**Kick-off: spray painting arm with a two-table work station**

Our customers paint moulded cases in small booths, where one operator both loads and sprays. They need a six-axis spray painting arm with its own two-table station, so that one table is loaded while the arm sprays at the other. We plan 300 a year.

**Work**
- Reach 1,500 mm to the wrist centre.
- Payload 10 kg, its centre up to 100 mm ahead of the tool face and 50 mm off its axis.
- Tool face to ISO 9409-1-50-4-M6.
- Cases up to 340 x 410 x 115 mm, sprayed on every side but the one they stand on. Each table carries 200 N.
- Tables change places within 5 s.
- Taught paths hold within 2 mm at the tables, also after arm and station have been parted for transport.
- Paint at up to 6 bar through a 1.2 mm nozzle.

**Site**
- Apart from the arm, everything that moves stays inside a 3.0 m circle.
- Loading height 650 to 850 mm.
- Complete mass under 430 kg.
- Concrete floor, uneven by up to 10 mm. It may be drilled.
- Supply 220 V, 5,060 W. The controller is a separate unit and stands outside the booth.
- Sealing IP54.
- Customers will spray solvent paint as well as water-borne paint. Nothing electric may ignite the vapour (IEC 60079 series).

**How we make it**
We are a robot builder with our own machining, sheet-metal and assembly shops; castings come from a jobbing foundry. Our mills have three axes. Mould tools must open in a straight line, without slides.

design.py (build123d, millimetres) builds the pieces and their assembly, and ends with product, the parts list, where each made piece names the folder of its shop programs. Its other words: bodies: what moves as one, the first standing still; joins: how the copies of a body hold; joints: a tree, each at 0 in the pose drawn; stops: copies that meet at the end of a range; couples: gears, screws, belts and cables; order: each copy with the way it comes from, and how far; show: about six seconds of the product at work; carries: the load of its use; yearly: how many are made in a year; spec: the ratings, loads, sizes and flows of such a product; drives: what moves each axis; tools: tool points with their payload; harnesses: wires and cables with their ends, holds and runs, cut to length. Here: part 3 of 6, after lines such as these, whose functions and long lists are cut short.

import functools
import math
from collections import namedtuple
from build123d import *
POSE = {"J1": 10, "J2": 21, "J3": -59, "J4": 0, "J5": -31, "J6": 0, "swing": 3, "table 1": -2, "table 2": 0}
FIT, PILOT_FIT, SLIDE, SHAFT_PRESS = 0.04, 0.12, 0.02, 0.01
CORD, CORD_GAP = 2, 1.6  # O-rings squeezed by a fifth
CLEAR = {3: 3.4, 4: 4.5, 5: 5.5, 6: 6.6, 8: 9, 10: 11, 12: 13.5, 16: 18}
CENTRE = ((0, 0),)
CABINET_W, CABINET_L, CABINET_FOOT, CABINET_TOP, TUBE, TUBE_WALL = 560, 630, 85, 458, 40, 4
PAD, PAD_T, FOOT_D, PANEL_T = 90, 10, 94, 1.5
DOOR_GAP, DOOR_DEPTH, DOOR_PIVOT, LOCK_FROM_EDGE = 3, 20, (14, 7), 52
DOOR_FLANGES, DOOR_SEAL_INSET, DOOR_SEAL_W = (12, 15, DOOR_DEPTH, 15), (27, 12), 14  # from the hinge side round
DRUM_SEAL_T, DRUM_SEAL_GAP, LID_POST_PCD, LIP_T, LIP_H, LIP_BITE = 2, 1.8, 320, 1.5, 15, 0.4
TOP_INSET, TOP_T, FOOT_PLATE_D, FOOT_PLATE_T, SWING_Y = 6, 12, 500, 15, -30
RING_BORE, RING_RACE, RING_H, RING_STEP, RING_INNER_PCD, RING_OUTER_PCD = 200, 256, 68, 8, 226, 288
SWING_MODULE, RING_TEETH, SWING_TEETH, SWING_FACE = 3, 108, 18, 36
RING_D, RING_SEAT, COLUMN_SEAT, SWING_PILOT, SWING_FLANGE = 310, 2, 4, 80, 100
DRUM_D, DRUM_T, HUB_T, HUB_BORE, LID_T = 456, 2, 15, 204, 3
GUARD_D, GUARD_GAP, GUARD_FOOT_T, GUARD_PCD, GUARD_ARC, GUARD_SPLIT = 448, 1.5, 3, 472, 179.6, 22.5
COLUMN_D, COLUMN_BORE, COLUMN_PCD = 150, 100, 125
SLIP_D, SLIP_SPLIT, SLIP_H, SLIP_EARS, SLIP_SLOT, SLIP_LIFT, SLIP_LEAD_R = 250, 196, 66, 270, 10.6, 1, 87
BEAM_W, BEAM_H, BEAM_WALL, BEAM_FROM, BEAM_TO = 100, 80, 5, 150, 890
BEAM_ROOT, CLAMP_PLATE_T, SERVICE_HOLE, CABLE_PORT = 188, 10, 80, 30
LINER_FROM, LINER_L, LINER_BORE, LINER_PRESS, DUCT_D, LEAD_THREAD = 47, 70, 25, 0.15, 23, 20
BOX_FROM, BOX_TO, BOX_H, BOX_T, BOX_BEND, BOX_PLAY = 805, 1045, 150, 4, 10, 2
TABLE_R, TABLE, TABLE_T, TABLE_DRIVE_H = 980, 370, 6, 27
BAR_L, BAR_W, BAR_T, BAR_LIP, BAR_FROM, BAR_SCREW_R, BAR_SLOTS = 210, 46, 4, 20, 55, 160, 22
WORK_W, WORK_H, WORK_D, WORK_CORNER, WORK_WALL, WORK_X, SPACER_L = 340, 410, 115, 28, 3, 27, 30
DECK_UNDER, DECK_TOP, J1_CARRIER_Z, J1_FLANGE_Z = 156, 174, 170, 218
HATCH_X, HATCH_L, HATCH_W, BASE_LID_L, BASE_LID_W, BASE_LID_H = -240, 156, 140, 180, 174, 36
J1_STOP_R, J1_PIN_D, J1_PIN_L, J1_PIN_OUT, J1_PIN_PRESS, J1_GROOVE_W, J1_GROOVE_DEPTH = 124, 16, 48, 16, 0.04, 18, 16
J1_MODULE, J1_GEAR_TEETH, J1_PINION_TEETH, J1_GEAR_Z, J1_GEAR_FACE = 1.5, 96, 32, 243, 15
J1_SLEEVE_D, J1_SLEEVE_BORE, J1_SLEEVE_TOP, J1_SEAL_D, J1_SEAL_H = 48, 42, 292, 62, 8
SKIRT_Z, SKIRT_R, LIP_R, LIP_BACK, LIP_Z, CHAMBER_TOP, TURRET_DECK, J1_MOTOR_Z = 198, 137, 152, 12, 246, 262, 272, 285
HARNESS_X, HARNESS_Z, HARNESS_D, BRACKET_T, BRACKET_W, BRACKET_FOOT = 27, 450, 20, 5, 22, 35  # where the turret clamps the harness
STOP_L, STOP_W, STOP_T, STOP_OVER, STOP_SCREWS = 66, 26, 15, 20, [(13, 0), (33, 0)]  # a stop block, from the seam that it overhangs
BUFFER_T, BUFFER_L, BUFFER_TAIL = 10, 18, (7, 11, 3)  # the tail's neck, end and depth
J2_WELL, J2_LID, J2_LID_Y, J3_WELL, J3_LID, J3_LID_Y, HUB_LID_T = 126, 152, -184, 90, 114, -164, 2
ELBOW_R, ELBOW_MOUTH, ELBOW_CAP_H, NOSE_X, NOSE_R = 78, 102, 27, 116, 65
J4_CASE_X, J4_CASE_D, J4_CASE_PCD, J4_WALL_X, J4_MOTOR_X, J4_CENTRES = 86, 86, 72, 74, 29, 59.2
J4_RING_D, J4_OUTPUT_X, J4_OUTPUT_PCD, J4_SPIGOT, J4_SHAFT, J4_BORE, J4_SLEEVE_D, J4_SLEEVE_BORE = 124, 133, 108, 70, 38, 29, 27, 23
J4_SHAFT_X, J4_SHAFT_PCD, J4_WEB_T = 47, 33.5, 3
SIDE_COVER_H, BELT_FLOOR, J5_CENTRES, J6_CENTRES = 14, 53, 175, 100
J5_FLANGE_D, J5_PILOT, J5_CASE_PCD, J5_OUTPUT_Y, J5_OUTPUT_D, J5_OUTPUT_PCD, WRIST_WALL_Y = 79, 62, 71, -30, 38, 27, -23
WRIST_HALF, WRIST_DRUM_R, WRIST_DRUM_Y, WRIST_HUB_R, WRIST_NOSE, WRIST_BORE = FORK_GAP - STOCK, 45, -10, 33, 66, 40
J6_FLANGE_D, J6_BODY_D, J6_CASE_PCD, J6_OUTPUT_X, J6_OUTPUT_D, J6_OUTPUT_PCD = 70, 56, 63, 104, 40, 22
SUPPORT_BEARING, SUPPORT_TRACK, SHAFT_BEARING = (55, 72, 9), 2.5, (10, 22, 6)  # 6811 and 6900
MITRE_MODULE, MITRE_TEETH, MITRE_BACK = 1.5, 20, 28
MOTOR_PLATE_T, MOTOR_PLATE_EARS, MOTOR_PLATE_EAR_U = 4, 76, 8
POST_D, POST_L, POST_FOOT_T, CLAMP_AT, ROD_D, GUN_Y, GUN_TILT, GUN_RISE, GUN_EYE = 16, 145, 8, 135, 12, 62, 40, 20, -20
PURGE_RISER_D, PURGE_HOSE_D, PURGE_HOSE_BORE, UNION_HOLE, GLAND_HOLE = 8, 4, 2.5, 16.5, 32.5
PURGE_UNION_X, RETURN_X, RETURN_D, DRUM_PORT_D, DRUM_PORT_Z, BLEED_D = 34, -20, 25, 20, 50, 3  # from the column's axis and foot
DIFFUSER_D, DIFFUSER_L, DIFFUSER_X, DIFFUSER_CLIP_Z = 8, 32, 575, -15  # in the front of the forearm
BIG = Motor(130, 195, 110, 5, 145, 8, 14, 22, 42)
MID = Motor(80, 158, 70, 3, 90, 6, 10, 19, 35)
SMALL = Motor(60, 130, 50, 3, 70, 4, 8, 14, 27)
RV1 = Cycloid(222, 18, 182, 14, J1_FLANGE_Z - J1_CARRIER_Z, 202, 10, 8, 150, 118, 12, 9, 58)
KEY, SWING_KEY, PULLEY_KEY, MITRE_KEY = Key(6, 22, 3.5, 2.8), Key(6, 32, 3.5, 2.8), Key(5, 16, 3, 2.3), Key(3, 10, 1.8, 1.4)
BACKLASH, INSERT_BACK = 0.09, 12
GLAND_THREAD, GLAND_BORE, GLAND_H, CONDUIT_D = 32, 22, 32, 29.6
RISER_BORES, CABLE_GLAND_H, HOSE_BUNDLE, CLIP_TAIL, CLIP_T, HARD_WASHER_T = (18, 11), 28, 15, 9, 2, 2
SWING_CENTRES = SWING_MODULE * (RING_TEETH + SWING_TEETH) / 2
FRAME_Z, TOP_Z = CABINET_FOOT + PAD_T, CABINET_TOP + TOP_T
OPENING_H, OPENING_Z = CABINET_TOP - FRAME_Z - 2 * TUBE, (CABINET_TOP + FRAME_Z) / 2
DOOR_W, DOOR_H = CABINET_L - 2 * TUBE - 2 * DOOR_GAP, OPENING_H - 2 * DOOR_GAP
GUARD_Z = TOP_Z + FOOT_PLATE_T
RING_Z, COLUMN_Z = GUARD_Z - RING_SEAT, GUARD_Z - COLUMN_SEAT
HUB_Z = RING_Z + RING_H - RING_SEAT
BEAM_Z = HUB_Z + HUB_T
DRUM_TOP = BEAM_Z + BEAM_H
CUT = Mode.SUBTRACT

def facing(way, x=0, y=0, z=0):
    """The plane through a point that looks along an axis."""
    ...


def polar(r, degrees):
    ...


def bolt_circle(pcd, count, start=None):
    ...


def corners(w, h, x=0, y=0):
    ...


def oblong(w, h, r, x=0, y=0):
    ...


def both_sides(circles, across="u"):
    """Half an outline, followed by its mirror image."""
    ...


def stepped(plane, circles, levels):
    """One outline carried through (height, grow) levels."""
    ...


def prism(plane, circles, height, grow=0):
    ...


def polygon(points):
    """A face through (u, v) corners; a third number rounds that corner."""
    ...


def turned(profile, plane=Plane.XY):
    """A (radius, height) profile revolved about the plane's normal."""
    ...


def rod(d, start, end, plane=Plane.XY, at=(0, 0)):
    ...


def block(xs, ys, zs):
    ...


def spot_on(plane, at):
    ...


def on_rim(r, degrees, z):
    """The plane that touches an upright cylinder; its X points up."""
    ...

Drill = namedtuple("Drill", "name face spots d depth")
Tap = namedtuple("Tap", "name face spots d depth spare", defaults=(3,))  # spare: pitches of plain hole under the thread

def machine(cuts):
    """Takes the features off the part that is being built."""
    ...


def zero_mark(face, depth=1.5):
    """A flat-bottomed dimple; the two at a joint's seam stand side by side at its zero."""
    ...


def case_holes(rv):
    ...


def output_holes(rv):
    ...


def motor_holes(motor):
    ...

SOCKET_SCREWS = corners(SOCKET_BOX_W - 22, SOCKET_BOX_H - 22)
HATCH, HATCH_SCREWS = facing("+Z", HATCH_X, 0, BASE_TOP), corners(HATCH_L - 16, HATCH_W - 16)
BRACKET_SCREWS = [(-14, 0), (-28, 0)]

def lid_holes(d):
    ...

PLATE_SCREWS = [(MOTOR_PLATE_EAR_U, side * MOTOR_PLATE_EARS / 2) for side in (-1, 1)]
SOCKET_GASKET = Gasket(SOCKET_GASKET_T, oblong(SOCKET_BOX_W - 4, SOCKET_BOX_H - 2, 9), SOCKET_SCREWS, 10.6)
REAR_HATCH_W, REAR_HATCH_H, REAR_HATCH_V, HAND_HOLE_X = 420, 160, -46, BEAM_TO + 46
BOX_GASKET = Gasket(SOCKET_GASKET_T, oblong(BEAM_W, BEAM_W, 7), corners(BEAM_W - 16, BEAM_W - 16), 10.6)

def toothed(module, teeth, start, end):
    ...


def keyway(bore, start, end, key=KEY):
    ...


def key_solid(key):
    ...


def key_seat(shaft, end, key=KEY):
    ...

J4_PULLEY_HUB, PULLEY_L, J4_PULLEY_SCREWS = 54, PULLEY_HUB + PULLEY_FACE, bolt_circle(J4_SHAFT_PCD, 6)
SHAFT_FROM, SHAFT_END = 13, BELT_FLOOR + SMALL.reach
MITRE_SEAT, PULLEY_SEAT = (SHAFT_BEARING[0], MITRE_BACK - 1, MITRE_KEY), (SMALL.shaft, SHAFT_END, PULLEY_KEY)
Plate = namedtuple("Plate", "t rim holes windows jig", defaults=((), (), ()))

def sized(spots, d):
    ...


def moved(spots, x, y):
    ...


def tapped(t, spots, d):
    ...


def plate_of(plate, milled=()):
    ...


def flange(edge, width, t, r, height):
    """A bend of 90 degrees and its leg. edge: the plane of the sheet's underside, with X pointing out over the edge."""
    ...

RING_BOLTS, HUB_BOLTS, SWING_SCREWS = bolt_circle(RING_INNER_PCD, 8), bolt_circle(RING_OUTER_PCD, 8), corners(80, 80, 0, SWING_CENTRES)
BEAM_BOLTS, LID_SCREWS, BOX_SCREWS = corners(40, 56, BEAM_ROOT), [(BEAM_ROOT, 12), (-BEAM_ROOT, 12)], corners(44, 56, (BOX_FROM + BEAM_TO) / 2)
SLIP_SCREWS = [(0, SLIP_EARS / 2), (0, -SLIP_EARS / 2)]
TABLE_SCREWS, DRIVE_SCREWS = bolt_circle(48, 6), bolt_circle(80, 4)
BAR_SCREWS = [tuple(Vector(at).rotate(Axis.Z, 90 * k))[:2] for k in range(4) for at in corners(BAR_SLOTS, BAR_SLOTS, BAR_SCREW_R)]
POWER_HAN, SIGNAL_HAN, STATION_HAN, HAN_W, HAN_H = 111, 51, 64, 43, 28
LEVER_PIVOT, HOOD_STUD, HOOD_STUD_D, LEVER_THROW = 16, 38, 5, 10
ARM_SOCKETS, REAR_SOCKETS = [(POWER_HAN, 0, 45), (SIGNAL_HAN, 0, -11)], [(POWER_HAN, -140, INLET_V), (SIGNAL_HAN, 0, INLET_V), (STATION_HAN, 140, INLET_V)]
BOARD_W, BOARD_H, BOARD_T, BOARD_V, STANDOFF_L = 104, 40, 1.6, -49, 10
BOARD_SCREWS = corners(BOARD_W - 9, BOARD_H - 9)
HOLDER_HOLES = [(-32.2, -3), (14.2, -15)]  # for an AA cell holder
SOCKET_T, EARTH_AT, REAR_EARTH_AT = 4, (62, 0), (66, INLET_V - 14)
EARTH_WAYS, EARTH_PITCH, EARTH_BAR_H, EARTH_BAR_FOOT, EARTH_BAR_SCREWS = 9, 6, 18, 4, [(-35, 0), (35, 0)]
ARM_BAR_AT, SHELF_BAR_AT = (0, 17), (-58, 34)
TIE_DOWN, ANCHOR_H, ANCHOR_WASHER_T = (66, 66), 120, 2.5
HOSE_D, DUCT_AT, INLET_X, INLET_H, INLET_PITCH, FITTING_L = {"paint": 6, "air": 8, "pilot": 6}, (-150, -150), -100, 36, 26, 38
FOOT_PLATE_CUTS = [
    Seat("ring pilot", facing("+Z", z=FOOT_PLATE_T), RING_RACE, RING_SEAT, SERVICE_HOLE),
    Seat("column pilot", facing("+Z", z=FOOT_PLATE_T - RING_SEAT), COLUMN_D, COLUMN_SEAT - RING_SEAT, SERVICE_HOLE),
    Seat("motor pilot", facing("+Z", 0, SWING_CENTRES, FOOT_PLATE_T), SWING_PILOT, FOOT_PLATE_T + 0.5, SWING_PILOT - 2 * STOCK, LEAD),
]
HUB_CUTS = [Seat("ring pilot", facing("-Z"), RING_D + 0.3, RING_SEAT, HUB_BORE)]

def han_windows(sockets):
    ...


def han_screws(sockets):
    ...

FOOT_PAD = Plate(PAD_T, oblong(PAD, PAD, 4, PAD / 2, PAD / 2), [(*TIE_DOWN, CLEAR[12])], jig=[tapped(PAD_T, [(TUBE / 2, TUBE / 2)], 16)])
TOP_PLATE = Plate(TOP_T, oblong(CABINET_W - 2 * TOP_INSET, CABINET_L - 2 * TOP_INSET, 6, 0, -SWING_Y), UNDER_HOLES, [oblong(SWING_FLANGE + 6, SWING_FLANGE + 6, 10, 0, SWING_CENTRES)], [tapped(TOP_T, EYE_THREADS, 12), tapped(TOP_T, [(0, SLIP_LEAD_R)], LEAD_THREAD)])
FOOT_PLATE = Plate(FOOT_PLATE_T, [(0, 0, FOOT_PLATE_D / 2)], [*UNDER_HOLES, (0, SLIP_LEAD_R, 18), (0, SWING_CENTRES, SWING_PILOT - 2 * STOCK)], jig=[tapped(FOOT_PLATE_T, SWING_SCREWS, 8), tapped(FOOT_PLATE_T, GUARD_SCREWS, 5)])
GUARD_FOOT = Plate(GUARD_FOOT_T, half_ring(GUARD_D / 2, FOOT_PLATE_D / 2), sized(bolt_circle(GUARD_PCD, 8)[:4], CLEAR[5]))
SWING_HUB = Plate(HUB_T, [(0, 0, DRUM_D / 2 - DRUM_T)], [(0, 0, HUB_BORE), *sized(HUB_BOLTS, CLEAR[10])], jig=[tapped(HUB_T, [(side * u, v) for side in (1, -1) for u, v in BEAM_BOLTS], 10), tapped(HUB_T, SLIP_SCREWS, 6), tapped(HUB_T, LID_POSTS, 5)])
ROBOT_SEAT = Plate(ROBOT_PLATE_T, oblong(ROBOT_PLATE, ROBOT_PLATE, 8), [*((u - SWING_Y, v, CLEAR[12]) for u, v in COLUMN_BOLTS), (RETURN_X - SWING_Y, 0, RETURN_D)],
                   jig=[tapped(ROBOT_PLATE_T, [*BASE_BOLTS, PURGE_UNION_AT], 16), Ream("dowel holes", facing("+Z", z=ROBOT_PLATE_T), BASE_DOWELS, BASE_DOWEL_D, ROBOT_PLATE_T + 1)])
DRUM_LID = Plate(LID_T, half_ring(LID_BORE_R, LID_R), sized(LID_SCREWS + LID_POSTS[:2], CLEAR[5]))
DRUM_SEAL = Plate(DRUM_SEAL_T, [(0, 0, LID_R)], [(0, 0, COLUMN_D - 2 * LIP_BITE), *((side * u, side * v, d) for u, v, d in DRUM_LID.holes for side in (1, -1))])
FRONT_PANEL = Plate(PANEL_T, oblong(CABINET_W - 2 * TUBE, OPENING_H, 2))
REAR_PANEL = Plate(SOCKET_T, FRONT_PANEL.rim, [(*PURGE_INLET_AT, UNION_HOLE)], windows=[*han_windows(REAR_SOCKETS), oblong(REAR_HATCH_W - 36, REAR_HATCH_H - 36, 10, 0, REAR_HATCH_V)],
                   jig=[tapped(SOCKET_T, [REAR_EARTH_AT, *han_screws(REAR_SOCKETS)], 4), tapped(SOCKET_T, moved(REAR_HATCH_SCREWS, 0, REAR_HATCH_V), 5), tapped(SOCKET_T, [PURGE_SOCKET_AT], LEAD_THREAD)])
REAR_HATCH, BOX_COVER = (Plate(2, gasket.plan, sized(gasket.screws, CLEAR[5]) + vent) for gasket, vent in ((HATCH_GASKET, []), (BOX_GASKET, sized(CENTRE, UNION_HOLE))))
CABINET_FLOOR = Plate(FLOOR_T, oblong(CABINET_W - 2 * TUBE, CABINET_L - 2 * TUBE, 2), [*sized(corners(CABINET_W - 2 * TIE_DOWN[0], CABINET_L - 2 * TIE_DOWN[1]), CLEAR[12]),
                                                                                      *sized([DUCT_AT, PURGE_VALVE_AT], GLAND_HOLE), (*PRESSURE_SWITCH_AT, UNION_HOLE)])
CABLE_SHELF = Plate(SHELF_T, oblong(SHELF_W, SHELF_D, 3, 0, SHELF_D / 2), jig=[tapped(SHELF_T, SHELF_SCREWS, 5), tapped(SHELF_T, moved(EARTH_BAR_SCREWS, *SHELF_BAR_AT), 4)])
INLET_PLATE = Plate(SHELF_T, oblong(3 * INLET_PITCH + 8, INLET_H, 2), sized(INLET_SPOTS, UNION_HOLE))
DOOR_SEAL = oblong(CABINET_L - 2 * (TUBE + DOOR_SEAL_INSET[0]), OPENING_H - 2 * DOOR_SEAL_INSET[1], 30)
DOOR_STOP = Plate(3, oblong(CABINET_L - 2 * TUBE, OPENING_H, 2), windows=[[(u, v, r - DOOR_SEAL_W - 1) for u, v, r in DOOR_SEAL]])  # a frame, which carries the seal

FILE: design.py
BOX_IN = BEAM_W / 2 + BOX_PLAY  # only the floor bears on the beam
BOX_NOSE = [(BOX_TO - BOX_T - BOX_BEND, side * (BOX_IN - BOX_BEND), BOX_BEND) for side in (-1, 1)]
BOX_FLOOR = Plate(BOX_T, [*BOX_NOSE, (BOX_FROM + 1, BOX_IN - 1, 1), (BOX_FROM + 1, 1 - BOX_IN, 1)], sized(BOX_SCREWS, CLEAR[6]), [oblong(70, 72, 12, HAND_HOLE_X)],
                  [tapped(BOX_T, moved(BOX_GASKET.screws, HAND_HOLE_X, 0), 5)])  # with a hand hole under the motor's plug
CLAMP_PLATE = Plate(CLAMP_PLATE_T, oblong(72, BEAM_W - 2 * BEAM_WALL - 2, 4, BEAM_ROOT), sized(BEAM_BOLTS, CLEAR[10]))
NUT_PLATE = Plate(8, oblong(66, 78, 4, (BOX_FROM + BEAM_TO) / 2), jig=[tapped(8, BOX_SCREWS, 6)])
WORK_PLATE = Plate(TABLE_T, oblong(TABLE, TABLE, 16), sized(TABLE_SCREWS, CLEAR[5]), jig=[tapped(TABLE_T, BAR_SCREWS, 5)])
# A bar is a strap clamp: its outer screws hold it on the spacer, and its inner ones draw it down on the wall of the work.
BAR_SPACER = Plate(WORK_WALL, oblong(SPACER_L, BAR_W, 2, (TABLE - SPACER_L) / 2), sized(BAR_SCREWS[:2], CLEAR[5]))
SOCKET_PLATE = Plate(SOCKET_T, SOCKET_GASKET.plan, [*sized(SOCKET_SCREWS, CLEAR[5]), *((u, v + BOARD_V, 4.2) for u, v in BOARD_SCREWS)], han_windows(ARM_SOCKETS),
                     [tapped(SOCKET_T, [EARTH_AT, *moved(EARTH_BAR_SCREWS, *ARM_BAR_AT), *han_screws(ARM_SOCKETS)], 4)])
J2_HUB_LID, J3_HUB_LID = (Plate(HUB_LID_T, [(0, 0, d / 2)], sized(lid_holes(d), CLEAR[4])) for d in (J2_LID, J3_LID))
MOTOR_PLATE = Plate(MOTOR_PLATE_T, both_sides([(*motor_holes(SMALL)[0], 5.5), (*PLATE_SCREWS[1], 7), (*motor_holes(SMALL)[1], 5.5)], "v"), [(0, 0, SMALL.pilot + 0.4)],
                    [[(u - 1.5, v, CLEAR[5] / 2), (u + 1.5, v, CLEAR[5] / 2)] for u, v in PLATE_SCREWS], [tapped(MOTOR_PLATE_T, motor_holes(SMALL), 4)])


def make_foot_pad():
    return plate_of(FOOT_PAD)


def make_top_plate():
    return plate_of(TOP_PLATE)


def make_foot_plate():
    return plate_of(FOOT_PLATE, FOOT_PLATE_CUTS)


def make_guard_foot():
    return plate_of(GUARD_FOOT)


def make_swing_hub():
    return plate_of(SWING_HUB, HUB_CUTS)


def make_robot_plate():
    return plate_of(ROBOT_SEAT)


def make_drum_lid():
    return plate_of(DRUM_LID)


def make_front_panel():
    return plate_of(FRONT_PANEL)


def make_rear_panel():
    return plate_of(REAR_PANEL)


def make_door_stop():
    return plate_of(DOOR_STOP)


def make_box_floor():
    return plate_of(BOX_FLOOR)


def make_nut_plate():
    return plate_of(NUT_PLATE)


def make_work_plate():
    return plate_of(WORK_PLATE)


def make_bar_spacer():
    return plate_of(BAR_SPACER)


def make_socket_plate():
    return plate_of(SOCKET_PLATE)


def make_j2_hub_lid():
    return plate_of(J2_HUB_LID)


def make_j3_hub_lid():
    return plate_of(J3_HUB_LID)


def make_motor_plate():
    return plate_of(MOTOR_PLATE)


def make_clamp_plate():
    return plate_of(CLAMP_PLATE)


def make_rear_hatch():
    return plate_of(REAR_HATCH)


def make_box_cover():
    return plate_of(BOX_COVER)


def make_cabinet_floor():
    return plate_of(CABINET_FLOOR)


def make_cable_shelf():
    return plate_of(CABLE_SHELF)


def make_inlet_plate():
    return plate_of(INLET_PLATE)


def make_drum_seal():
    return plate_of(DRUM_SEAL)


# Buffers of 90 Shore A take a slow overrun. A crash at full speed bends the block or the pin, which is then renewed, and spares the castings.
def buffer_sketch():
    neck, end, depth = BUFFER_TAIL
    half = [(end / 2, -depth), (neck / 2, 0), (BUFFER_L / 2, 0), (BUFFER_L / 2, BUFFER_T, 2)]
    with BuildSketch() as sketch:
        with Locations((BUFFER_L / 2 - STOP_OVER, STOP_W / 2)):
            add(polygon([*half, *((-u, *rest) for u, *rest in reversed(half))]))
    return sketch.sketch


def stop_block_sketch():
    with BuildSketch() as sketch:
        with Locations((STOP_L / 2 - STOP_OVER, 0)):
            RectangleRounded(STOP_L, STOP_W, 2)
        with Locations(*STOP_SCREWS):
            Circle(CLEAR[10] / 2, mode=CUT)
        add(buffer_sketch(), mode=CUT)
    return sketch.sketch


def j1_buffer_sketch():
    r = J1_GROOVE_W / 2
    with BuildSketch() as sketch:
        with BuildLine():
            Polyline((r, 0), (r, BUFFER_T - r), (-r, BUFFER_T - r), (-r, 0))
            ThreePointArc((-r, 0), (0, -r), (r, 0))
        make_face()
    return sketch.sketch


def stop_piece(sketch):
    with BuildPart() as part:
        extrude(sketch, STOP_T, (0, 0, 1))
    return part.part


def make_stop_block():
    return stop_piece(stop_block_sketch())


def make_stop_buffer():
    return stop_piece(buffer_sketch())


def make_j1_buffer():
    return stop_piece(j1_buffer_sketch())


BRACKET_H = HARNESS_Z - J1_MOTOR_Z + 10
BRACKET_JIG = [Tap("clip thread", facing("+X", 2 * BRACKET_T, 0, HARNESS_Z - J1_MOTOR_Z), CENTRE, 5, BRACKET_T + 2)]


def make_harness_bracket():
    with BuildPart() as part:
        add(block((-BRACKET_FOOT, 0), (-BRACKET_W / 2, BRACKET_W / 2), (0, BRACKET_T)))
        with Locations(*BRACKET_SCREWS):
            Hole(CLEAR[6] / 2)
        add(flange(Location(), BRACKET_W, BRACKET_T, BRACKET_T, BRACKET_H))
        machine(BRACKET_JIG)
    return part.part


def make_encoder_board():
    with BuildPart() as part:
        Box(BOARD_W, BOARD_H, BOARD_T, align=(Align.CENTER, Align.CENTER, Align.MIN))
        with Locations(*BOARD_SCREWS):
            Hole(1.6)
        with Locations(*HOLDER_HOLES):
            Hole(1.3)
    return part.part


DOOR_BEND = 2 * PANEL_T
DOOR_FLAT = (DOOR_W / 2 - DOOR_BEND, DOOR_H / 2 - DOOR_BEND)
DOOR_PIN_U, LOCK_U, DOOR_PIN_D = DOOR_W / 2 + DOOR_GAP - DOOR_PIVOT[0], LOCK_FROM_EDGE - DOOR_W / 2, 5
LOCK_SCREWS = [(0, -38), (0, 38)]
DOOR_HOLES = [(LOCK_U, 0, 22.5), *((LOCK_U, v, CLEAR[4]) for _, v in LOCK_SCREWS)]
DOOR_JIG = [Drill("pivot hole", facing(way, DOOR_PIN_U, side * DOOR_H / 2, DOOR_PIVOT[1]), CENTRE, DOOR_PIN_D + 0.2, 3) for way, side in (("-Y", -1), ("+Y", 1))]


def make_door():
    w, h = DOOR_FLAT
    with BuildPart() as part:
        add(block((-w, w), (-h, h), (0, PANEL_T)))
        for k, (reach, width) in enumerate(((w, h), (h, w)) * 2):
            add(flange(Rot(0, 0, 90 * k) * Pos(reach, 0), 2 * width - 4, PANEL_T, PANEL_T, DOOR_FLANGES[k]))
        add([rod(d, 0, PANEL_T, at=(u, v)) for u, v, d in DOOR_HOLES], mode=CUT)
        machine(DOOR_JIG)
    return part.part


BASE_LID_FLAT = BASE_LID_W / 2 - DOOR_BEND


def make_base_lid():
    """Drawn upside down. It opens the way to the encoders' cell and to the harness's tie."""
    with BuildPart() as part:
        Box(BASE_LID_L, 2 * BASE_LID_FLAT, PANEL_T, align=(Align.CENTER, Align.CENTER, Align.MIN))
        with Locations(*HATCH_SCREWS):
            Hole(CLEAR[5] / 2)
        for way in (90, 270):
            add(flange(Rot(0, 0, way) * Pos(BASE_LID_FLAT, 0), BASE_LID_L, PANEL_T, PANEL_T, BASE_LID_H))
    return part.part


BAR_WINDOWS = [[(30, v, CLEAR[5] / 2), (BAR_L - 60, v, CLEAR[5] / 2)] for v in (-BAR_SLOTS / 2, BAR_SLOTS / 2)]


def make_slotted_bar():
    with BuildPart() as part:
        add(block((0, BAR_L - 2 * BAR_T), (-BAR_W / 2, BAR_W / 2), (0, BAR_T)))
        add(flange(Pos(BAR_L - 2 * BAR_T, 0), BAR_W, BAR_T, BAR_T, BAR_LIP))
        add([prism(Plane.XY, window, BAR_T) for window in BAR_WINDOWS], mode=CUT)
    return part.part


BOX_WALL_JIG = [Tap("earthing point", facing("-Z"), [(20, 0)], 4, BOX_T + 2)]


def make_box_wall():
    """Half of an end box's wall, drawn on the end face; its side rises along Z."""
    half, high = BOX_IN - BOX_BEND, (BOX_H + BOX_T) / 2
    with BuildPart() as part:
        add(block((0, half), (-high, high), (0, BOX_T)))
        add(flange(Pos(half, 0), 2 * high, BOX_T, BOX_BEND, BOX_TO - BOX_FROM))
        machine(BOX_WALL_JIG)
    return part.part


BOX_TOP_FLAT, BOX_TOP_NOSE, BOX_TOP_LEG, DRIVE_HOLE = TABLE_R - BOX_FROM - 2 * BOX_T, BOX_TO - BOX_T - TABLE_R, BOX_H - BEAM_H - BOX_PLAY, 66
BOX_TOP_JIG = [Tap("drive threads", facing("-Z"), DRIVE_SCREWS, 4, BOX_T + 2)]


def make_box_top():
    """Drawn upside down about the table's axis."""
    with BuildPart() as part:
        add(block((-BOX_TOP_NOSE, BOX_TOP_FLAT), (-BOX_IN, BOX_IN), (0, BOX_T)))
        fillet(part.edges().filter_by(Axis.Z).group_by(Axis.X)[0], BOX_BEND)
        add(flange(Pos(BOX_TOP_FLAT, 0), 2 * BOX_IN, BOX_T, BOX_T, BOX_TOP_LEG))
        Hole(DRIVE_HOLE / 2)
        machine(BOX_TOP_JIG)
    return part.part


DRUM_H, DRUM_NOTCH = DRUM_TOP - HUB_Z, 13.2  # half the angle of a beam's notch
GUARD_H, GUARD_START, SWING_ZERO = HUB_Z - GUARD_Z - GUARD_GAP, GUARD_SPLIT + 180 - GUARD_ARC / 2, 135
DRUM_JIG = [zero_mark(on_rim(DRUM_D / 2, SWING_ZERO + 90, 6), DRUM_T + 1)]
GUARD_JIG = [zero_mark(on_rim(GUARD_D / 2, SWING_ZERO - GUARD_START, GUARD_H - 6), DRUM_T + 1)]


def drum_notch(way, top):
    return Solid.extrude(Pos(0, 0, top) * polygon([(0, 0), polar(DRUM_D, way - DRUM_NOTCH), polar(DRUM_D, way + DRUM_NOTCH)]), (0, 0, -BEAM_H - 1))


def make_drum():
    with BuildPart() as part:
        add(rod(DRUM_D, 0, DRUM_H))
        Hole(DRUM_D / 2 - DRUM_T)
        for way in (0, 180):
            add(drum_notch(way, DRUM_H), mode=CUT)
        machine(DRUM_JIG)
    return part.part


def make_gear_guard():
    """Half of the fixed skirt round the swing gears; it slides off sideways for greasing."""
    with BuildPart() as part:
        with BuildSketch(Plane.YZ):
            with Locations((-GUARD_D / 2, 0)):
                Rectangle(DRUM_T, GUARD_H, align=Align.MIN)
        revolve(axis=Axis.Z, revolution_arc=GUARD_ARC)
        machine(GUARD_JIG)
    return part.part


# ================================================================ sawn tubes
POST_LENGTH, LONG_RAIL, SHORT_RAIL, TUBE_CORNER, BEAM_CORNER = CABINET_TOP - FRAME_Z, CABINET_L - 2 * TUBE, CABINET_W - 2 * TUBE, 4, 3
RAIL_JIG = [Tap("door pin thread", facing(way, LONG_RAIL / 2 - DOOR_PIVOT[0], TUBE / 2 - DOOR_PIVOT[1], side * TUBE / 2), CENTRE, 4, TUBE_WALL + 2) for way, side in (("+Z", 1), ("-Z", -1))]
BEAM_JIG = [
    Drill("access holes", facing("+Z", z=BEAM_H / 2), BEAM_BOLTS, 18, BEAM_WALL + 1),
    Tap("lid thread", facing("+Z", z=BEAM_H / 2), [(BEAM_ROOT, side * LID_SCREWS[0][1]) for side in (1, -1)], 5, BEAM_WALL + 2),
    Drill("hub bolts", facing("-Z", z=-BEAM_H / 2), BEAM_BOLTS, CLEAR[10], BEAM_WALL + 1),
    Drill("box screws", facing("-Z", z=-BEAM_H / 2), BOX_SCREWS, CLEAR[6], BEAM_WALL + 1),
]


def box_tube(w, h, wall, r, start, end, cuts=()):
    with BuildPart() as part:
        with BuildSketch(facing("+X", start)):
            RectangleRounded(w, h, r)
            if r > wall:
                RectangleRounded(w - 2 * wall, h - 2 * wall, r - wall, mode=CUT)
            else:
                Rectangle(w - 2 * wall, h - 2 * wall, mode=CUT)
        extrude(amount=end - start)
        if cuts:
            machine(cuts)
    return part.part


def make_corner_post():
    return box_tube(TUBE, TUBE, TUBE_WALL, TUBE_CORNER, 0, POST_LENGTH)


def make_long_rail():
    return box_tube(TUBE, TUBE, TUBE_WALL, TUBE_CORNER, -LONG_RAIL / 2, LONG_RAIL / 2, RAIL_JIG)


def make_short_rail():
    return box_tube(TUBE, TUBE, TUBE_WALL, TUBE_CORNER, -SHORT_RAIL / 2, SHORT_RAIL / 2)


def make_beam():
    return box_tube(BEAM_W, BEAM_H, BEAM_WALL, BEAM_CORNER, BEAM_FROM, BEAM_TO, BEAM_JIG)


# ================================================================ bought: fasteners and bearings
HEADS = {"ISO4762": {3: (5.5, 3, 2.5), 4: (7, 4, 3), 5: (8.5, 5, 4), 6: (10, 6, 5), 8: (13, 8, 6), 10: (16, 10, 8), 12: (18, 12, 10), 16: (24, 16, 14)},
         "ISO7380": {3: (5.7, 1.65, 2), 4: (7.6, 2.2, 2.5), 5: (9.5, 2.75, 3), 6: (10.5, 3.3, 4), 8: (14, 4.4, 5), 10: (17.5, 5.5, 6)}}  # across, high, key

@functools.cache
def make_screw(standard, d, length):
    across, high, key = HEADS[standard][d] if standard in HEADS else (d, 0, d / 2)
    head = {"ISO4762": [(across / 2, 0), (across / 2, high)], "ISO7380": [(across / 2, 0), (across * 0.45, high * 0.45), (key * 0.65, high)], "ISO4026": []}[standard]
    with BuildPart() as part:
        add(turned([(0, -length), (d / 2 - 0.4, -length), (d / 2, 0.4 - length), (d / 2, 0), *head, (0, high)]))
        with BuildSketch(Plane.XY.offset(high)):
            RegularPolygon(key / 2, 6, major_radius=False)
        extrude(amount=-0.55 * (high or d * 0.8), mode=CUT)
    return part.part


def hexagon(across, start, end):
    return Solid.extrude(Pos(0, 0, start) * polygon([polar(across / math.sqrt(3), 60 * k) for k in range(6)]), (0, 0, end - start))


def unit(solids, less=(), cuts=()):
    """The outside of a bought part: solids joined, others taken away, and its holes."""
    with BuildPart() as part:
        add(solids)
        if less:
            add(less, mode=CUT)
        if cuts:
            machine(cuts)
    return part.part


def make_washer(d, bore, t):
    return unit(rod(d, 0, t), rod(bore, 0, t))


def make_bearing_ring(sizes, outer, track=0):
    bore, d, width = sizes
    split_d = bore + 0.32 * (d - bore)
    inner, room = ([rod(split_d + play, 0, width), rod(split_d + 2 * track + play, (width - play) / 3, (2 * width + play) / 3)] for play in (0, 0.06))
    return unit(rod(d, 0, width), room) if outer else unit(inner, rod(bore, 0, width))


def make_o_ring(bore):
    return unit(Solid.make_torus((bore + CORD) / 2, CORD / 2))


def make_key(key=KEY):
    return unit(key_solid(key))


def make_foot():
    return unit([turned([(0, 0), (FOOT_D / 2 - 4, 0), (FOOT_D / 2 - 4, 7), (FOOT_D / 2, 7), (FOOT_D / 2, 13, 3), (20, 36, 6), (8, 36), (8, 130), (0, 130)]), hexagon(22, 36, 46)])


def make_foot_nut():
    return unit(hexagon(24, 0, 14.8), rod(16, 0, 15))


def make_door_pin():
    return unit([rod(4, -5, 0), rod(DOOR_PIN_D, 0, 6), rod(9, 6, 10)], hexagon(2.5, 7.5, 10))


LID_POST_TAPS = [Tap("thread", facing("+Z", z=BEAM_H), CENTRE, 5, 10)]


def make_lid_post():
    return unit([hexagon(10, 0, BEAM_H), rod(5, -8, 0)], cuts=LID_POST_TAPS)


def make_floor_anchor():
    """The 110 that are bonded into the concrete are left out"""
    return unit(turned([(0, 0), (6, 0), (6, ANCHOR_H - 1), (5, ANCHOR_H), (0, ANCHOR_H)]))


def make_nut(d, across, high):
    return unit(hexagon(across, 0, high), rod(d, 0, high))


def make_door_seal():
    """The hollow section is drawn solid, and nearly as far squeezed as it sits"""
    high = DOOR_DEPTH - PANEL_T + LIP_BITE
    return unit(stepped(Plane.XY, DOOR_SEAL, [(0, 0), (high - 5, 0), (high, -5)]), stepped(Plane.XY, DOOR_SEAL, [(0, -DOOR_SEAL_W), (high - 5, -DOOR_SEAL_W), (high, 5 - DOOR_SEAL_W)]))


def make_guard_seal():
    """Stuck inside a guard, it wipes the hub, and at one end laps over the split."""
    inside, top = GUARD_D / 2 - DRUM_T, GUARD_H + GUARD_GAP + LIP_BITE
    with BuildPart() as part:
        for high, arc in ((LIP_H, 179.9), (top, 4)):
            with BuildSketch(Plane.YZ.rotated((0, 0, -2))):
                with Locations((-inside, top - high)):
                    Rectangle(LIP_T, high, align=Align.MIN)
            revolve(axis=Axis.Z, revolution_arc=arc)
    return part.part


def beam_outside():
    return prism(facing("+X", BEAM_FROM), oblong(BEAM_W, BEAM_H, BEAM_CORNER, 0, BEAM_H / 2), BEAM_TO - BEAM_FROM)


def make_drum_bead():
    return unit(drum_notch(0, BEAM_H) & rod(DRUM_D, -1, BEAM_H), [rod(DRUM_D - 2 * DRUM_T, -1, BEAM_H), beam_outside()])


def make_box_bead():
    return unit(block((BOX_FROM, BOX_FROM + BOX_T), (-BOX_IN, BOX_IN), (0, BEAM_H + BOX_PLAY)), beam_outside())


def make_column_bush():
    r, low = SERVICE_HOLE / 2, CABINET_TOP - COLUMN_Z - 4
    return unit(turned([(r - 3, low, 1.5), (r - 1, low), (r - 1, -10), (r, -7), (r, 0), (r + 5, 0), (r + 5, 3), (r - 3, 3, 2.5)]))


def make_hose_inlet(hose):
    half = FITTING_L / 2
    return unit([rod(12, -half, half), rod(16, 4 - half, 0), hexagon(19, 0, 6)], rod(hose - 2, -half, half))


COUPLING_D, COUPLING_PORTS = 30, bolt_circle(16, 3, 30)


def make_hose_coupling():
    half = FITTING_L / 2
    return unit([rod(COUPLING_D, 5 - half, half - 5), *(rod(12, -half, half, at=at) for at in COUPLING_PORTS)], [rod(d - 2, -half, half, at=at) for d, at in zip(HOSE_D.values(), COUPLING_PORTS)])


def make_nipple():
    return unit([turned([(0, -7), (4, -7), (4, 0), (2.2, 5), (2.2, 7), (3.2, 8.5), (2, 11), (0, 11)]), hexagon(10, 0, 4)])


def gland_body(across):
    return [hexagon(across, 0, 7), turned([(0, 7), (across / 2 - 0.5, 7), (across / 2 - 0.5, CABLE_GLAND_H, 4), (0, CABLE_GLAND_H)])]


def make_cable_gland(bore):
    return unit([rod(GLAND_THREAD, -10, 0), *gland_body(36)], rod(bore, -10, CABLE_GLAND_H))


def make_lead_gland():
    return unit([rod(LEAD_THREAD, -10, 0), *gland_body(24)], rod(7, -10, CABLE_GLAND_H))


def clip_eye(bore):
    return facing("+Y", bore / 2 + CLIP_TAIL, 0, bore / 2 + CLIP_T)


def make_clip(bore, screw=5):
    eye = clip_eye(bore)
    return unit([rod(bore + 2 * CLIP_T, -7, 7, eye), block((-6, eye.origin.X - 2), (-6, 6), (0, CLIP_T))], [rod(bore, -7, 7, eye), rod(CLEAR[screw], 0, CLIP_T)])


def make_gland(bore=GLAND_BORE, conduit=CONDUIT_D):
    return unit([rod(GLAND_THREAD, -10, 0), hexagon(38, 0, 8), turned([(0, 8), (18.5, 8), (18.5, GLAND_H, 3), (0, GLAND_H)])], [rod(bore, -10, GLAND_H), rod(conduit, 10, GLAND_H)])


def make_earth_bar():
    half, ends = EARTH_WAYS * EARTH_PITCH / 2, EARTH_BAR_SCREWS[1][0] + 5
    return unit([block((-ends, ends), (-4.5, 4.5), (0, EARTH_BAR_FOOT)), block((-half, half), (-4.5, 4.5), (0, EARTH_BAR_H))], [rod(CLEAR[4], 0, EARTH_BAR_FOOT, at=at) for at in EARTH_BAR_SCREWS])


# ================================================================ bought: servo motors
# The flange face is z = 0, and the shaft points along +Z.
def motor_zones(motor):
    return -0.58 * motor.length, -0.84 * motor.length


def octagon(motor, start, end):
    return Solid.extrude(Pos(0, 0, start) * polygon([polar((motor.side / 2 - 1) / math.cos(math.pi / 8), 22.5 + 45 * k) for k in range(8)]), (0, 0, end - start))


def motor_sockets(motor):
    """The socket block, and the mouths of the power, the encoder and, on the large motors, the brake socket."""
    z, flank = sum(motor_zones(motor)) / 2, motor.side / 2 - 1
    if motor == BIG:
        return block((flank, flank + 10), (-22, 22), (z - 12, z + 12)), [facing("+X", flank + 10, y, z) for y in (-13, 15, 1)]
    if motor == MID:
        return block((flank, flank + 15), (-20, 20), (z - 18, z)), [Plane((flank + 8, y, z), x_dir=(0, 1, 0), z_dir=(0, 0, 1)) for y in (-12, 13, 1)]
    return block((-12, 0), (flank, flank + 11), (z - 12.5, z + 12.5)), [Plane((-12, flank + 6.5, z + h), x_dir=(0, 0, 1), z_dir=(-1, 0, 0)) for h in (-6, 6.5)]


@functools.cache
def make_stator(motor):
    back, half = motor_zones(motor)[0], motor.side / 2
    plate = block((-half, half), (-half, half), (-motor.flange, 0)) & rod(motor.pcd + 2.3 * motor.screw, -motor.flange, 0)
    holes = [rod(CLEAR[motor.screw], -motor.flange, 0, at=at) for at in motor_holes(motor)]
    return unit([plate, rod(motor.pilot - FIT, 0, motor.spigot), octagon(motor, back, -motor.flange)], [rod(motor.shaft + 6.06, back, motor.spigot), rod(0.55 * motor.side + 1, back + 7.9, -motor.flange - 3.9), *holes])


@functools.cache
def make_brake(motor):
    front, back = motor_zones(motor)
    sockets, mouths = motor_sockets(motor)
    return unit([octagon(motor, back, front), sockets], [rod(motor.shaft + 7, back, front), rod(0.7 * motor.side + 2, front - 12.3, front - 7.7), *(mouth * block((-4.5, 4.5), (-3, 3), (-6, 0)) for mouth in mouths)])


@functools.cache
def make_encoder(motor):
    front, r = motor_zones(motor)[1], 0.42 * motor.side
    return unit(turned([(0, -motor.length), (r, -motor.length, 4), (r, front), (0, front)]), rod(2 * r - 6, 4 - motor.length, front))


def shaft_taps(shaft, end):
    return [Tap("end thread", facing("+Z", z=end), CENTRE, 6, 16)] if shaft > SMALL.shaft else []


@functools.cache
def make_rotor(motor):
    front, back = motor_zones(motor)
    inside = [rod(motor.shaft + 6, back - 6, motor.spigot + 3), rod(0.55 * motor.side, front + 8, -motor.flange - 4), rod(0.7 * motor.side, front - 12, front - 8), rod(0.5 * motor.side, back - 7, back - 6)]
    drive = key_seat(motor.shaft, motor.reach, KEY if motor.shaft > SMALL.shaft else PULLEY_KEY)
    return unit([*inside, rod(motor.shaft - FIT, 0, motor.reach)], drive, shaft_taps(motor.shaft, motor.reach))


# ================================================================ bought: reducers
def nested(steps, play=0):
    """Rods (d, from, to) in a row; with play, the room that they turn in."""
    return [rod(d + 2 * play, a - play, b + play) for d, a, b in steps]


def carrier_steps(rv):
    """The carrier with its two main bearings; the case's flange seats on z = 0."""
    return [(rv.out_d - PILOT_FIT, 1 - rv.back, rv.front), (rv.out_d + 10, 3 - rv.back, 13 - rv.back), (rv.out_d + 10, rv.front - 20, rv.front - 10)]


def carrier_taps(rv):
    return [Tap("output threads", facing("+Z", z=rv.front), output_holes(rv), rv.out_screw, 1.8 * rv.out_screw)]


def make_cycloid_case(rv):
    return unit([rod(rv.pilot - PILOT_FIT, -rv.back, rv.front - 6), rod(rv.d, 0, rv.flange)], [rod(rv.out_d - 4, -rv.back, 0), *nested(carrier_steps(rv), FIT), *(rod(CLEAR[rv.screw], 0, rv.flange, at=at) for at in case_holes(rv))])


def make_cycloid_carrier(rv):
    return unit(nested(carrier_steps(rv)), nested([(rv.bore, -rv.back, rv.front), (rv.bore + 10, -5, 5)]), carrier_taps(rv))


def make_centre_gear():
    race = J1_FLANGE_Z - J1_GEAR_Z
    return unit([toothed(J1_MODULE, J1_GEAR_TEETH, 0, J1_GEAR_FACE), rod(RV1.bore - 2 * FIT, -60, 0), rod(RV1.bore + 9, race - 5 + FIT, race + 5 - FIT)], rod(J1_SLEEVE_D + 2, -60, J1_GEAR_FACE))


def make_input_gear(motor, rv, end):
    start = motor.spigot + 3
    return unit([rod(rv.bore - 2, start, motor.reach + 8), toothed(1.25, 14, motor.reach + 8, end)], [rod(motor.shaft, start, motor.reach + 1), keyway(motor.shaft, start, motor.reach), rod(CLEAR[6], start, end)])


J4_INPUT = [(J4_SHAFT - FIT, J4_SHAFT_X, J4_OUTPUT_X + 2), (60, 104, 116)]
J4_INPUT_TAPS = [Tap("pulley threads", facing("-Z", z=J4_SHAFT_X), J4_PULLEY_SCREWS, 3, 6)]
J4_RACE = [(J4_CASE_D - FIT, J4_CASE_X, 127), (J4_CASE_D + 8, 120, 125)]
J4_CASE_TAPS = [Tap("case threads", facing("-Z", z=J4_CASE_X), bolt_circle(J4_CASE_PCD, 8), 5, 10)]
J4_OUTPUT_TAPS = [Tap("output threads", facing("+Z", z=J4_OUTPUT_X), bolt_circle(J4_OUTPUT_PCD, 8), 5, 11.5)]
J5_INPUT, J5_OUTPUT = [(SMALL.shaft - FIT, 46, SHAFT_END), (J5_OUTPUT_D - FIT, 45.2, 53)], [(J5_OUTPUT_D - FIT, -J5_OUTPUT_Y, 45), (52, 36, 42)]
J5_OUTPUT_TAPS = [Tap("output threads", facing("-Z", z=-J5_OUTPUT_Y), bolt_circle(J5_OUTPUT_PCD, 6), 5, 10.5)]
J6_INPUT, J6_OUTPUT = [(SHAFT_BEARING[0] - FIT, SHAFT_FROM, MITRE_BACK), (13, MITRE_BACK, 76), (J6_OUTPUT_D - FIT, 76, 85.8)], [(J6_OUTPUT_D - FIT, 86, J6_OUTPUT_X), (49, 90, 97)]
J6_OUTPUT_TAPS = [Tap("output threads", facing("+Z", z=J6_OUTPUT_X), bolt_circle(J6_OUTPUT_PCD, 6), 4, 10)]


def make_j4_case():
    return unit(nested(J4_RACE), nested(J4_INPUT, FIT), J4_CASE_TAPS)


def make_j4_output():
    return unit([rod(J4_RING_D, NOSE_X + 1, J4_OUTPUT_X), rod(J4_SPIGOT - FIT, J4_OUTPUT_X, J4_OUTPUT_X + 3)], [*nested(J4_RACE, FIT), rod(J4_SHAFT + 1, NOSE_X, J4_OUTPUT_X + 3)], J4_OUTPUT_TAPS)


def make_j4_input():
    return unit(nested(J4_INPUT), rod(J4_BORE, 0, 140), J4_INPUT_TAPS)


def make_j5_case():
    return unit([rod(J5_PILOT - FIT, 33, BELT_FLOOR), rod(J5_FLANGE_D, BELT_FLOOR, BELT_FLOOR + 5)], [*nested(J5_INPUT + J5_OUTPUT, FIT), rod(30, 44, 47), *(rod(CLEAR[4], BELT_FLOOR, BELT_FLOOR + 5, at=at) for at in bolt_circle(J5_CASE_PCD, 8))])


def make_j5_output():
    return unit(nested(J5_OUTPUT), cuts=J5_OUTPUT_TAPS)


def make_j5_input():
    return unit(nested(J5_INPUT), key_seat(*PULLEY_SEAT))


def make_j6_case():
    shell = [rod(WRIST_BORE - FIT, MITRE_BACK + 2, WRIST_NOSE), rod(J6_FLANGE_D, WRIST_NOSE, WRIST_NOSE + 5), rod(J6_BODY_D, WRIST_NOSE, J6_OUTPUT_X - 4)]
    return unit(shell, [*nested(J6_INPUT + J6_OUTPUT, FIT), rod(30, 84, 87), *(rod(CLEAR[3], WRIST_NOSE, WRIST_NOSE + 5, at=at) for at in bolt_circle(J6_CASE_PCD, 8))])


def make_j6_output():
    return unit(nested(J6_OUTPUT), cuts=J6_OUTPUT_TAPS)


def make_j6_input():
    return unit(nested(J6_INPUT), key_seat(*MITRE_SEAT))


# ================================================================ bought: station units
RING_INNER = [(RING_RACE - FIT, 0, RING_H - RING_STEP), (RING_RACE + 12, 24, 38)]
RING_INNER_TAPS, RING_OUTER_TAPS = [Tap("threads", facing("-Z"), RING_BOLTS, 12, 24)], [Tap("threads", facing("+Z", z=RING_H), HUB_BOLTS, 10, 19)]
RING_PORTS = [Tap("grease port", on_rim(RING_D / 2, a, RING_H - 11), CENTRE, 8, 10) for a in (90, 270)]
SWING_COLLAR = RING_Z + RING_STEP + 2 - TOP_Z
SWING_END = SWING_COLLAR + SWING_FACE - 1
SWING_OUTPUT = [(BIG.shaft - FIT, 0, SWING_END), (30, -60, SWING_COLLAR), (60, -50, -20)]
SWING_SOCKETS = [facing("-X", -50, 0, -215), facing("+X", 50, 0, -215)]  # power and encoder
TABLE_OUTPUT = [(64, 6.5, TABLE_DRIVE_H), (40, -30, 7), (52, -20, -6)]
TABLE_TAPS, TABLE_SOCKET = [Tap("threads", facing("+Z", z=TABLE_DRIVE_H), TABLE_SCREWS, 5, 8.3)], facing("-X", -29, 0, BEAM_H / 2 - BOX_H)
SLIP_STATOR = [(SLIP_SPLIT, SLIP_LIFT, SLIP_H + 11), (SLIP_SPLIT + 10, 10, 56)]
SLIP_TAPS = [Tap("set screw", facing("-Y", 0, -SLIP_SPLIT / 2, SLIP_H + 6), CENTRE, 6, 24)]


def make_ring_inner():
    return unit(nested(RING_INNER), rod(RING_BORE, 0, RING_H), RING_INNER_TAPS)


def make_ring_gear():
    return unit([toothed(SWING_MODULE, RING_TEETH, RING_STEP, RING_STEP + SWING_FACE + 4), rod(RING_D - FIT, RING_STEP, RING_H)], [*nested(RING_INNER, FIT), rod(RING_RACE + 2 * FIT, 0, RING_H)], RING_OUTER_TAPS + RING_PORTS)


def make_swing_motor():
    shell = [prism(Plane.XY, oblong(SWING_FLANGE, SWING_FLANGE, 8), -10), rod(SWING_PILOT - FIT, 0, 4), rod(90, -110, -10), prism(Plane.XY.offset(-110), oblong(80, 80, 12), -130), rod(68, -265, -240), block((-50, 50), (-12, 12), (-227, -203))]
    return unit(shell, [*nested(SWING_OUTPUT, FIT), *(rod(CLEAR[8], -10, 0, at=at) for at in corners(80, 80))])


def make_swing_shaft():
    return unit(nested(SWING_OUTPUT), key_seat(BIG.shaft, SWING_END, SWING_KEY), shaft_taps(BIG.shaft, SWING_END))


def make_table_motor():
    return unit([rod(92, 0, 6), rod(DRIVE_HOLE - 0.5, -55, 0), octagon(SMALL, -138, -55)], [*nested(TABLE_OUTPUT, FIT), *(rod(CLEAR[4], 0, 6, at=at) for at in DRIVE_SCREWS)])


def make_table_output():
    return unit(nested(TABLE_OUTPUT), cuts=TABLE_TAPS)


def make_slip_stator():
    return unit(nested(SLIP_STATOR), rod(COLUMN_D, 0, 80), SLIP_TAPS)


def make_slip_rotor():
    """It hangs on its own bearings, clear of the hub; two screw heads take it round by its slotted ears."""
    slots = [prism(Plane.XY, [(u, v * share, SLIP_SLOT / 2) for share in (0.98, 1.2)], 6) for u, v in SLIP_SCREWS]
    return unit([rod(SLIP_D, SLIP_LIFT, SLIP_H), prism(Plane.XY.offset(SLIP_LIFT), oblong(22, SLIP_EARS + 16, 3), 4)], [*nested(SLIP_STATOR, FIT), *slots])


LOCK_TAPS, SPINDLE_END = [Tap("threads", facing("-Z"), LOCK_SCREWS, 4, 6)], -DOOR_DEPTH - DOOR_STOP.t
SPINDLE_TAPS = [Tap("thread", facing("-Z", z=SPINDLE_END), CENTRE, 5, 9)]


def make_lock_case():
    return unit([stepped(Plane.XY, oblong(28, 104, 8), [(0, 0), (8, 0), (10, -2)]), rod(22, -18, 0)], rod(12.1, -18, 10), LOCK_TAPS)


def make_lock_handle():
    return unit([rod(12, SPINDLE_END, 11), rod(16, -20, -18.1), prism(Plane.XY.offset(10.1), [(0, -44, 6), (0, 0, 10)], 7)], cuts=SPINDLE_TAPS)


def make_lock_cam():
    """Its edges are ramps, which draw the door onto its seal."""
    return unit([stepped(Plane.XY, [(0, 0, 9), (38, 0, 8)], [(-3, 0), (-2, 0), (0, -5)]), rod(12, -3, 0)], rod(CLEAR[5], -3, 0))


def lever_studs(size, z):
    return rod(HOOD_STUD_D, -size / 2 - 8, size / 2 + 8, facing("+X", z=z))


def insert_ears(size):
    """Their four M3 screws are left out"""
    return block((-size / 2 - 2, size / 2 + 2), (-16, 16), (8, 11))


def make_socket_housing(size):
    return unit([prism(Plane.XY, oblong(size + 29, HAN_W, 5), 4), prism(Plane.XY, oblong(size + 9, HAN_W, 5), HAN_H), lever_studs(size, LEVER_PIVOT)],
                [block((-size / 2, size / 2), (-17, 17), (0, HAN_H)), insert_ears(size), *(rod(CLEAR[4], 0, 4, at=at) for at in han_screws([(size, 0, 0)]))])


def make_socket_lever(size):
    """The locking lever, shut: it is snapped on the studs of the housing, and its hooks lie over those of the hood. Its catch, which only a tool frees, is left out"""
    half, cheek = size / 2 + 4.5, [(0, LEVER_PIVOT, 6), (0, HOOD_STUD, 6), (-28, 34, 4)]
    cheeks = [prism(facing("+X", x), cheek, 1.2) for x in (half, -half - 1.2)]
    slots = [prism(facing("+X", -size), [(y, z, HOOD_STUD_D / 2 - barb) for y in (0, LEVER_THROW)], 2 * size) for z, barb in ((LEVER_PIVOT, 0.3), (HOOD_STUD, 0))]
    return unit([*cheeks, rod(7, -half, half, facing("+X", 0, -28, 34))], [*slots, lever_studs(size, LEVER_PIVOT)])


def make_socket_insert(size, columns, rows):
    """Pins in a shroud: the side that is fed has the pins, so that no live contact lies open. The earth blade at each end stands higher, so it makes first and breaks last.
    The purge air reaches the hood through the crimp cavities."""
    pins = [rod(2, 13, 21, at=((size - 10) * ((i + 0.5) / columns - 0.5), 28 * ((j + 0.5) / rows - 0.5))) for i in range(columns) for j in range(rows)]
    earths = [block((x - 0.5, x + 0.5), (-4, 4), (13, 24)) for x in (3.5 - size / 2, size / 2 - 3.5)]
    return unit([block((-size / 2, size / 2), (-17, 17), (-INSERT_BACK, 24)) - block((2 - size / 2, size / 2 - 2), (-15, 15), (14, 24)), insert_ears(size), *pins, *earths])


POWER_ENTRY, SIGNAL_ENTRY = facing("+X", POWER_HAN / 2 + 4.5, 0, HAN_H + 46), facing("-X", -SIGNAL_HAN / 2 - 4.5, 0, HAN_H + 34)


def make_hood(size, entry, across):
    """A side-entry hood with its socket insert, gland and locking studs; the insert's earth frame is screwed to its shell."""
    high = entry.origin.Z - HAN_H + across * 0.7
    insert = block((0.1 - size / 2, size / 2 - 0.1), (-16.9, 16.9), (24, HAN_H))
    return unit([stepped(Plane.XY.offset(HAN_H), oblong(size + 9, HAN_W, 5), [(0, 0), (high - 3, 0), (high, -3)]), lever_studs(size, HOOD_STUD), insert, *(entry * solid for solid in gland_body(across))])


def make_workpiece():
    plan = oblong(WORK_W, WORK_H, WORK_CORNER, 0, WORK_H / 2)
    holes = [rod(11, -2 * WORK_WALL, 0, facing("+Y", x, WORK_W / 2, z)) for x, z in ((42, 36), (66, 36), (72, 110))]
    return unit(prism(facing("+X"), plan, WORK_D), [prism(facing("+X", WORK_WALL), plan, WORK_D, -WORK_WALL), *holes])


# ================================================================ bought: purge units
# Those with a thread bear on their plate at z = 0, on a sealing ring of their own. Sintered elements are left out of the bores
PURGE_STUD, PURGE_PLUG = 12, facing("+Y", 0, 35, 30)


def switch_socket():
    return rod(8, -12, 0, PURGE_PLUG)


def make_purge_union():
    half = FITTING_L / 2
    return unit([rod(12, -half, 0), rod(16, 4 - half, 0), hexagon(19, 0, 6), rod(9, 6, half)], [rod(PURGE_RISER_D - 2, -half, 0), rod(PURGE_HOSE_BORE, 0, half)])


def make_purge_diffuser():
    half = DIFFUSER_L / 2
    return unit(turned([(0, -half), (DIFFUSER_D / 2, -half), (DIFFUSER_D / 2, half, 1), (0, half)]), rod(PURGE_HOSE_BORE, -half, half))


def make_purge_valve():
    """Its weighted disc is left out of the bore"""
    return unit([rod(GLAND_THREAD, -PURGE_STUD, 0), hexagon(41, 0, 10), turned([(0, 10), (27, 10), (27, 70, 4), (0, 70)]), switch_socket()], rod(RETURN_D, -PURGE_STUD, 70))


def make_pressure_switch():
    """Its diaphragm lies between the cabinet's air above and the booth's, which the stud lets in from under the floor."""
    return unit([rod(16, -PURGE_STUD, 0), hexagon(24, 0, 10), turned([(0, 10), (29, 10, 3), (29, 45, 3), (0, 45)]), switch_socket()], [rod(4, -PURGE_STUD, 18), rod(4, 22, 45)])


def make_purge_socket():
    return unit([rod(LEAD_THREAD, -PURGE_STUD, 0), hexagon(24, 0, 5), rod(12, 5, 16)], rod(8.2, 7, 16))


def make_box_vent():
    return unit([rod(16, -PURGE_STUD, 0), hexagon(19, 0, 5)], rod(BLEED_D, -PURGE_STUD, 5))


# ================================================================ bought: spray gun
# The gun sprays along +X.
GUN_TAPS = [Tap("lock screw", facing("-Z", GUN_EYE, 0, -14), CENTRE, 6, 9)]
GUN_PORTS = {"paint": facing("-Z", 28, 0, -22), **{name: Plane((-82, y, -20), x_dir=(0, 1, 0), z_dir=(-7, 0, -4)) for name, y in (("air", 9), ("pilot", -9))}}  # G1/4 push-in fittings


def make_spray_gun():
    axis = facing("+X", z=GUN_RISE)
    nose = turned([(0, 18), (13, 18), (13, 36), (18, 36), (18, 48, 2), (11, 48), (9, 53), (0, 53)], axis)
    tail = turned([(0, -96), (9, -96, 2), (9, -84), (5, -84), (5, -78), (21, -78, 3), (21, -38), (0, -38)], axis)
    horns = [turned([(0, 46), (5, 46), (3, 62), (0, 62)], spot_on(axis, (u, 0))) for u in (-12, 12)]
    knobs = [turned([(0, 10), (4, 10), (4, 26), (7.5, 26), (7.5, 36, 1.5), (0, 36)], facing(way, -24, 0, GUN_RISE)) for way in ("+Y", "+Z")]
    paint_way = [rod(4, -44, 0, GUN_PORTS["paint"]), rod(3.5, 26, 50, axis), rod(1.2, 50, 54, axis)]
    fittings = [port * solid for port in GUN_PORTS.values() for solid in (rod(11, -50, 0), hexagon(14, -20, -13))]
    return unit([prism(facing("+X", -38), oblong(34, 52, 5, 0, 12), 56), nose, tail, *horns, *knobs, *fittings], [rod(ROD_D, -20, 20, facing("+Y", GUN_EYE)), *paint_way], GUN_TAPS)

# ================================================================ where the links stand
FLIP = Rot(180, 0, 0)
FLOOR = Rot(0, 0, -90)  # the cabinet is drawn with its front toward -Y
SPINDLE, SIDES = FLOOR * Pos(0, SWING_Y, 0), [Location(), Rot(0, 0, 180)]
CORNERS = [FLOOR * Pos(x, y) * Rot(0, 0, 90 * k + 90) for k, (x, y) in enumerate(corners(CABINET_W, CABINET_L))]
RAIL_LEVELS = (FRAME_Z + TUBE / 2, CABINET_TOP - TUBE / 2)
DOORS = [FLOOR * side * Plane((CABINET_W / 2, 0, OPENING_Z), x_dir=(0, -1, 0), z_dir=(-1, 0, 0)).location for side in SIDES]
DOOR_PINS = [door * facing(way, DOOR_PIN_U, side * OPENING_H / 2, DOOR_PIVOT[1]).location for door in DOORS for way, side in (("+Y", -1), ("-Y", 1))]
LOCKS = [door * Pos(LOCK_U, 0) * Rot(0, 180, 0) for door in DOORS]
FRONT = FLOOR * facing("-Y", 0, TUBE_CORNER + PANEL_T - CABINET_L / 2, OPENING_Z).location
REAR = FLOOR * facing("+Y", 0, CABINET_L / 2 - TUBE_CORNER - REAR_PANEL.t, OPENING_Z).location
SWING = SPINDLE * Rot(0, 0, POSE["swing"] - 90)
SWING_MOTOR, GUARDS = SPINDLE * Pos(0, SWING_CENTRES, TOP_Z), [SPINDLE * Pos(0, 0, GUARD_Z) * side for side in SIDES]
SWING_SHAFT = SWING_MOTOR * Rot(0, 0, 270 + 180 / SWING_TEETH + (180 - POSE["swing"]) * RING_TEETH / SWING_TEETH)
ENDS = [SWING * side for side in SIDES]
BOX_WALLS = [end * facing("-X", BOX_TO, 0, BEAM_Z + (BOX_H - BOX_T) / 2).location * side for end in ENDS for side in SIDES]
TABLE_MOTORS = [end * Pos(TABLE_R, 0, BEAM_Z + BOX_H) for end in ENDS]
TABLE_SHAFTS = [motor * Rot(0, 0, POSE[f"table {k + 1}"]) for k, motor in enumerate(TABLE_MOTORS)]
TABLES = [shaft * Pos(0, 0, TABLE_DRIVE_H) for shaft in TABLE_SHAFTS]
BARS = [table * Rot(0, 0, 90 * k) * Pos(0, 0, TABLE_T) for table in TABLES for k in range(4)]
